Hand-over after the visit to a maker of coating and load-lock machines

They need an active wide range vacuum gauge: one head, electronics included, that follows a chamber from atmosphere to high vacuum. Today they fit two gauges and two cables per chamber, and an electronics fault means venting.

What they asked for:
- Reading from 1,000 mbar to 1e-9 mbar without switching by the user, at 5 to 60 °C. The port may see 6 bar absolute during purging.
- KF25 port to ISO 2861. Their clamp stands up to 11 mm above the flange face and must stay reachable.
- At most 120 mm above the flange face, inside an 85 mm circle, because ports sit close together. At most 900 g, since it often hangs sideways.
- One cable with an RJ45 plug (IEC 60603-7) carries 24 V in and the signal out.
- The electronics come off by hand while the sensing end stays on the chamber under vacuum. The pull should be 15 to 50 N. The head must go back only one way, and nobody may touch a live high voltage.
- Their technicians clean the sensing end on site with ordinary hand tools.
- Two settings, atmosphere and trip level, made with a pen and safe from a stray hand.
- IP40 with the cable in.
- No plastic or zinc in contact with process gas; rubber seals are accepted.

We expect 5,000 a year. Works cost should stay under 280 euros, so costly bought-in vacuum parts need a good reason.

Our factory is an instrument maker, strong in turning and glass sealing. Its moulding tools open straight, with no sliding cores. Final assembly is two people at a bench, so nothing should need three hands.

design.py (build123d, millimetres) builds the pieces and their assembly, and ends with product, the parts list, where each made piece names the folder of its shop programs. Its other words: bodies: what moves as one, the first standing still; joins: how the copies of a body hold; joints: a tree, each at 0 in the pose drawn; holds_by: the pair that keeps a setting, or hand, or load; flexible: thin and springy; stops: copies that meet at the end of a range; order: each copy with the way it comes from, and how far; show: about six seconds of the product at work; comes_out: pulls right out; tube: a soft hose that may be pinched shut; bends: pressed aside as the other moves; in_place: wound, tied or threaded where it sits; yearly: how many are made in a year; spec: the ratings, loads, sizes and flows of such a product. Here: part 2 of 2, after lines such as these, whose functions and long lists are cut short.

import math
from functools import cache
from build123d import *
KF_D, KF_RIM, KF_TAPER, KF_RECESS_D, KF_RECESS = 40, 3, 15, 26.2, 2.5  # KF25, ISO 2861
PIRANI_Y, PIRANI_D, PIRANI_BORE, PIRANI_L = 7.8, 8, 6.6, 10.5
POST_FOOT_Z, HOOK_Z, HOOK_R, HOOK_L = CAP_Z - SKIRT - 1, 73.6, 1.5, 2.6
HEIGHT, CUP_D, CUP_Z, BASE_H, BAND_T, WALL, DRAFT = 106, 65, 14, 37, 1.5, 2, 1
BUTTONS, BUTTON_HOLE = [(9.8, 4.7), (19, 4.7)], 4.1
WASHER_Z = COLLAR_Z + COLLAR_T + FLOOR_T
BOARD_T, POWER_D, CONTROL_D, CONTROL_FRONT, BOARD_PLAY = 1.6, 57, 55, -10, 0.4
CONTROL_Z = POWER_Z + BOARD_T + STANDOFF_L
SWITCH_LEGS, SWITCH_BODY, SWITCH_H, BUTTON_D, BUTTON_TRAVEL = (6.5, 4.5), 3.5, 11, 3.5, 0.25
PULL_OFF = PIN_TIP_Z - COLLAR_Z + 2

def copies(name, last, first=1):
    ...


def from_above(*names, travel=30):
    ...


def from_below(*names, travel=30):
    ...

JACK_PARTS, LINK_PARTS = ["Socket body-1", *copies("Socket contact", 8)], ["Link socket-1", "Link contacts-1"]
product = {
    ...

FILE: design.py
    "joins": [
        # Glaze joints: the glass is fused to the oxidised metal in a furnace jig, after the earth pin and the eyelet are brazed with copper
        *[[bead, metal, "glue"] for bead, *metals in (("Anode bead-1", "Anode eyelet-1", "Anode pin-1"), ("Pin bead-1", "Anode header-1", "Header pin-1"),
                                                      ("Pin bead-2", "Pirani cap-1", "Hooked post-1"), ("Pin bead-3", "Pirani cap-1", "Short post-1"),
                                                      ("Pin bead-4", "Pirani cap-1", "Short post-2")) for metal in metals],
        ["Header pin-2", "Anode header-1", "braze"],
        ["Anode eyelet-1", "Anode header-1", "braze"],
        # Laser and resistance welds
        ["Anode rod-1", "Anode pin-1", "weld"],
        ["Pirani tube-1", "Pirani cap-1", "weld"],
        *[["Striker filament-1", pin, "weld"] for pin in copies("Header pin", 2)],
        *[["Pirani filament-1", post, "weld"] for post in ("Hooked post-1", "Short post-1")],
        ["Thermistor-1", "Pirani cap-1", "glue"],  # heat-conducting epoxy
        *[["Thermistor-1", post, "solder"] for post in copies("Short post", 2)],
        ["Gasket-1", "Pirani housing-1", "press"],
        *[[pillar, "Pole plate-1", "press"] for pillar in copies("Pillar", 3)],  # self-clinched by their hexagon heads
        *[[part, "Power board-1", "solder"] for part in ("Contact-1", "Socket body-1", "Link contacts-1")],
        *[[part, "Control board-1", "solder"] for part in (*copies("Contact", 6, 2), "Link header-1", *copies("Switch body", 2))],
        *[[tie, "Collar-1", "glue"] for tie in copies("Tie rod", 4)],  # threadlocker
        *[[part, "Power board-1", "glue"] for part in ("Potting frame-1", "Potting-1")],
        ["Trim ring-1", "Magnet housing-1", "glue"],  # solvent cement
        ["Label-1", "Electronics housing-1", "glue"],  # self-adhesive
    ],
    "joints": [
        {"name": "pull", "type": "slide", "on": "tube", "moves": "housing", "at": [0, 0, WASHER_Z], "axis": [0, 0, 1], "range": [0, PULL_OFF],
         "comes_out": True, "holds_by": ["Locking spring-1", "Body tube-1"]},
        *[{"name": name, "type": "slide", "on": "housing", "moves": f"{name} button", "at": [*at, CONTROL_Z + BOARD_T + SWITCH_H], "axis": [0, 0, -1],
           "range": [0, BUTTON_TRAVEL]} for name, at in zip(("atmosphere", "trip"), BUTTONS)],
    ],
    "stops": [{"joint": "pull", "at": 0, "between": ["Collar-1", "Body tube-1"]}],
    "bends": [["Locking spring-1", "Body tube-1"]],
    "order": [
        {"group": "anode", "steps": [
            {"put": ["Anode header-1"]}, from_above("Header pin-2", "Anode eyelet-1"), from_above("Anode bead-1", "Pin bead-1"), from_above("Anode pin-1", "Header pin-1"),
            from_below("Anode rod-1"), from_below("Striker filament-1", travel=50)]},
        {"group": "Pirani", "steps": [
            {"put": ["Pirani cap-1"]}, from_above(*copies("Pin bead", 4, 2)), from_below(*copies("Short post", 2)), from_below("Hooked post-1"),
            {"put": ["Pirani filament-1"], "from": [0, -1, 0], "travel": 10}, from_below("Pirani tube-1"), from_above("Thermistor-1"),
            from_above("Pirani housing-1"), from_below("Gasket-1")]},
        {"put": ["Body tube-1"]},
        from_below("Cathode plate-1", travel=70), from_below("Cathode tube-1", travel=70), from_below("Cathode plate-2"), from_below("Circlip-1"),
        from_above("O-ring-1"), from_above("@anode", travel=60), from_above("@Pirani"), from_above(*copies("Washer", 4)), from_above(*copies("Header screw", 4)),
        {"group": "chassis", "steps": [{"put": ["Pole plate-1"]}, from_below(*copies("Pillar", 3))]},
        {"group": "power", "steps": [
            {"put": ["Power board-1"]}, from_below("Contact-1"), from_above(*JACK_PARTS), from_above(*LINK_PARTS),
            from_above("Potting frame-1"), {"put": ["Potting-1"], "in_place": "poured"}]},
        {"group": "control", "steps": [
            {"put": ["Control board-1"]}, from_above(*copies("Contact", 6, 2)), from_below("Link header-1"),
            from_above("Switch body-1", "Switch button-1"), from_above("Switch body-2", "Switch button-2")]},
        {"group": "housing", "steps": [  # stacked on a keyed mandrel; a jig lowers the magnets
            {"put": ["Collar-1"]}, from_above("Magnet housing-1"), from_above("Locking spring-1", travel=40), from_above("Pole washer-1", travel=40), from_above("Guide sleeve-1", travel=40),
            from_above("Magnet-1", travel=40), from_above("Magnet-2"), from_above("@chassis"), from_above(*copies("Tie rod", 4), travel=70), from_above(*copies("Nut", 4)),
            from_above("Trim ring-1", travel=40), from_above("@power"), from_above(*copies("Standoff", 3)), from_above("@control"), from_above("Board screw-1"),
            from_above("Electronics housing-1", travel=60), from_above(*copies("Top screw", 2)), from_above("Label-1")]},
        from_above("@housing", travel=PULL_OFF),
    ],
    "show": [
        {"move": {"pull": PULL_OFF}, "seconds": 2}, {"move": {"pull": 0}, "seconds": 2},
        {"move": {"atmosphere": BUTTON_TRAVEL}, "seconds": 0.5}, {"move": {"atmosphere": 0}, "seconds": 0.5},
        {"move": {"trip": BUTTON_TRAVEL}, "seconds": 0.5}, {"move": {"trip": 0}, "seconds": 0.5},
    ],
    "spec": {
        "size": [CUP_D, CUP_D, HEIGHT], "grams": 775, "ip": 40, "range_c": [5, 60], "mbar": 1e-9, "bar": 6,
        "volts": 24, "watts": 2,  # 14.5 to 36 V
        "mates": [["Body tube-1", "KF25 flange", [0, 0, 0], [0, 0, -1]], ["Socket body-1", "RJ45"]],
        "vacuum": ["Body tube-1", *copies("Cathode plate", 2), "Cathode tube-1", "Circlip-1", "O-ring-1", "Anode header-1", "Anode eyelet-1", "Anode bead-1", "Anode pin-1", "Anode rod-1",
                   *copies("Pin bead", 4), *copies("Header pin", 2), "Striker filament-1", "Gasket-1", "Pirani tube-1", "Pirani cap-1", "Hooked post-1",
                   *copies("Short post", 2), "Pirani filament-1"],
        "loads": [{"in": "Body tube-1", "bar": 6}],
        "flows": [{"of": "nitrogen", "bar": 6, "in": [0, 0, KF_RECESS + 1], "out": [0, PIRANI_Y + 1, HOOK_Z + 3], "bore": 1}],  # a dead end: gas only diffuses to the Pirani filament
    },
}
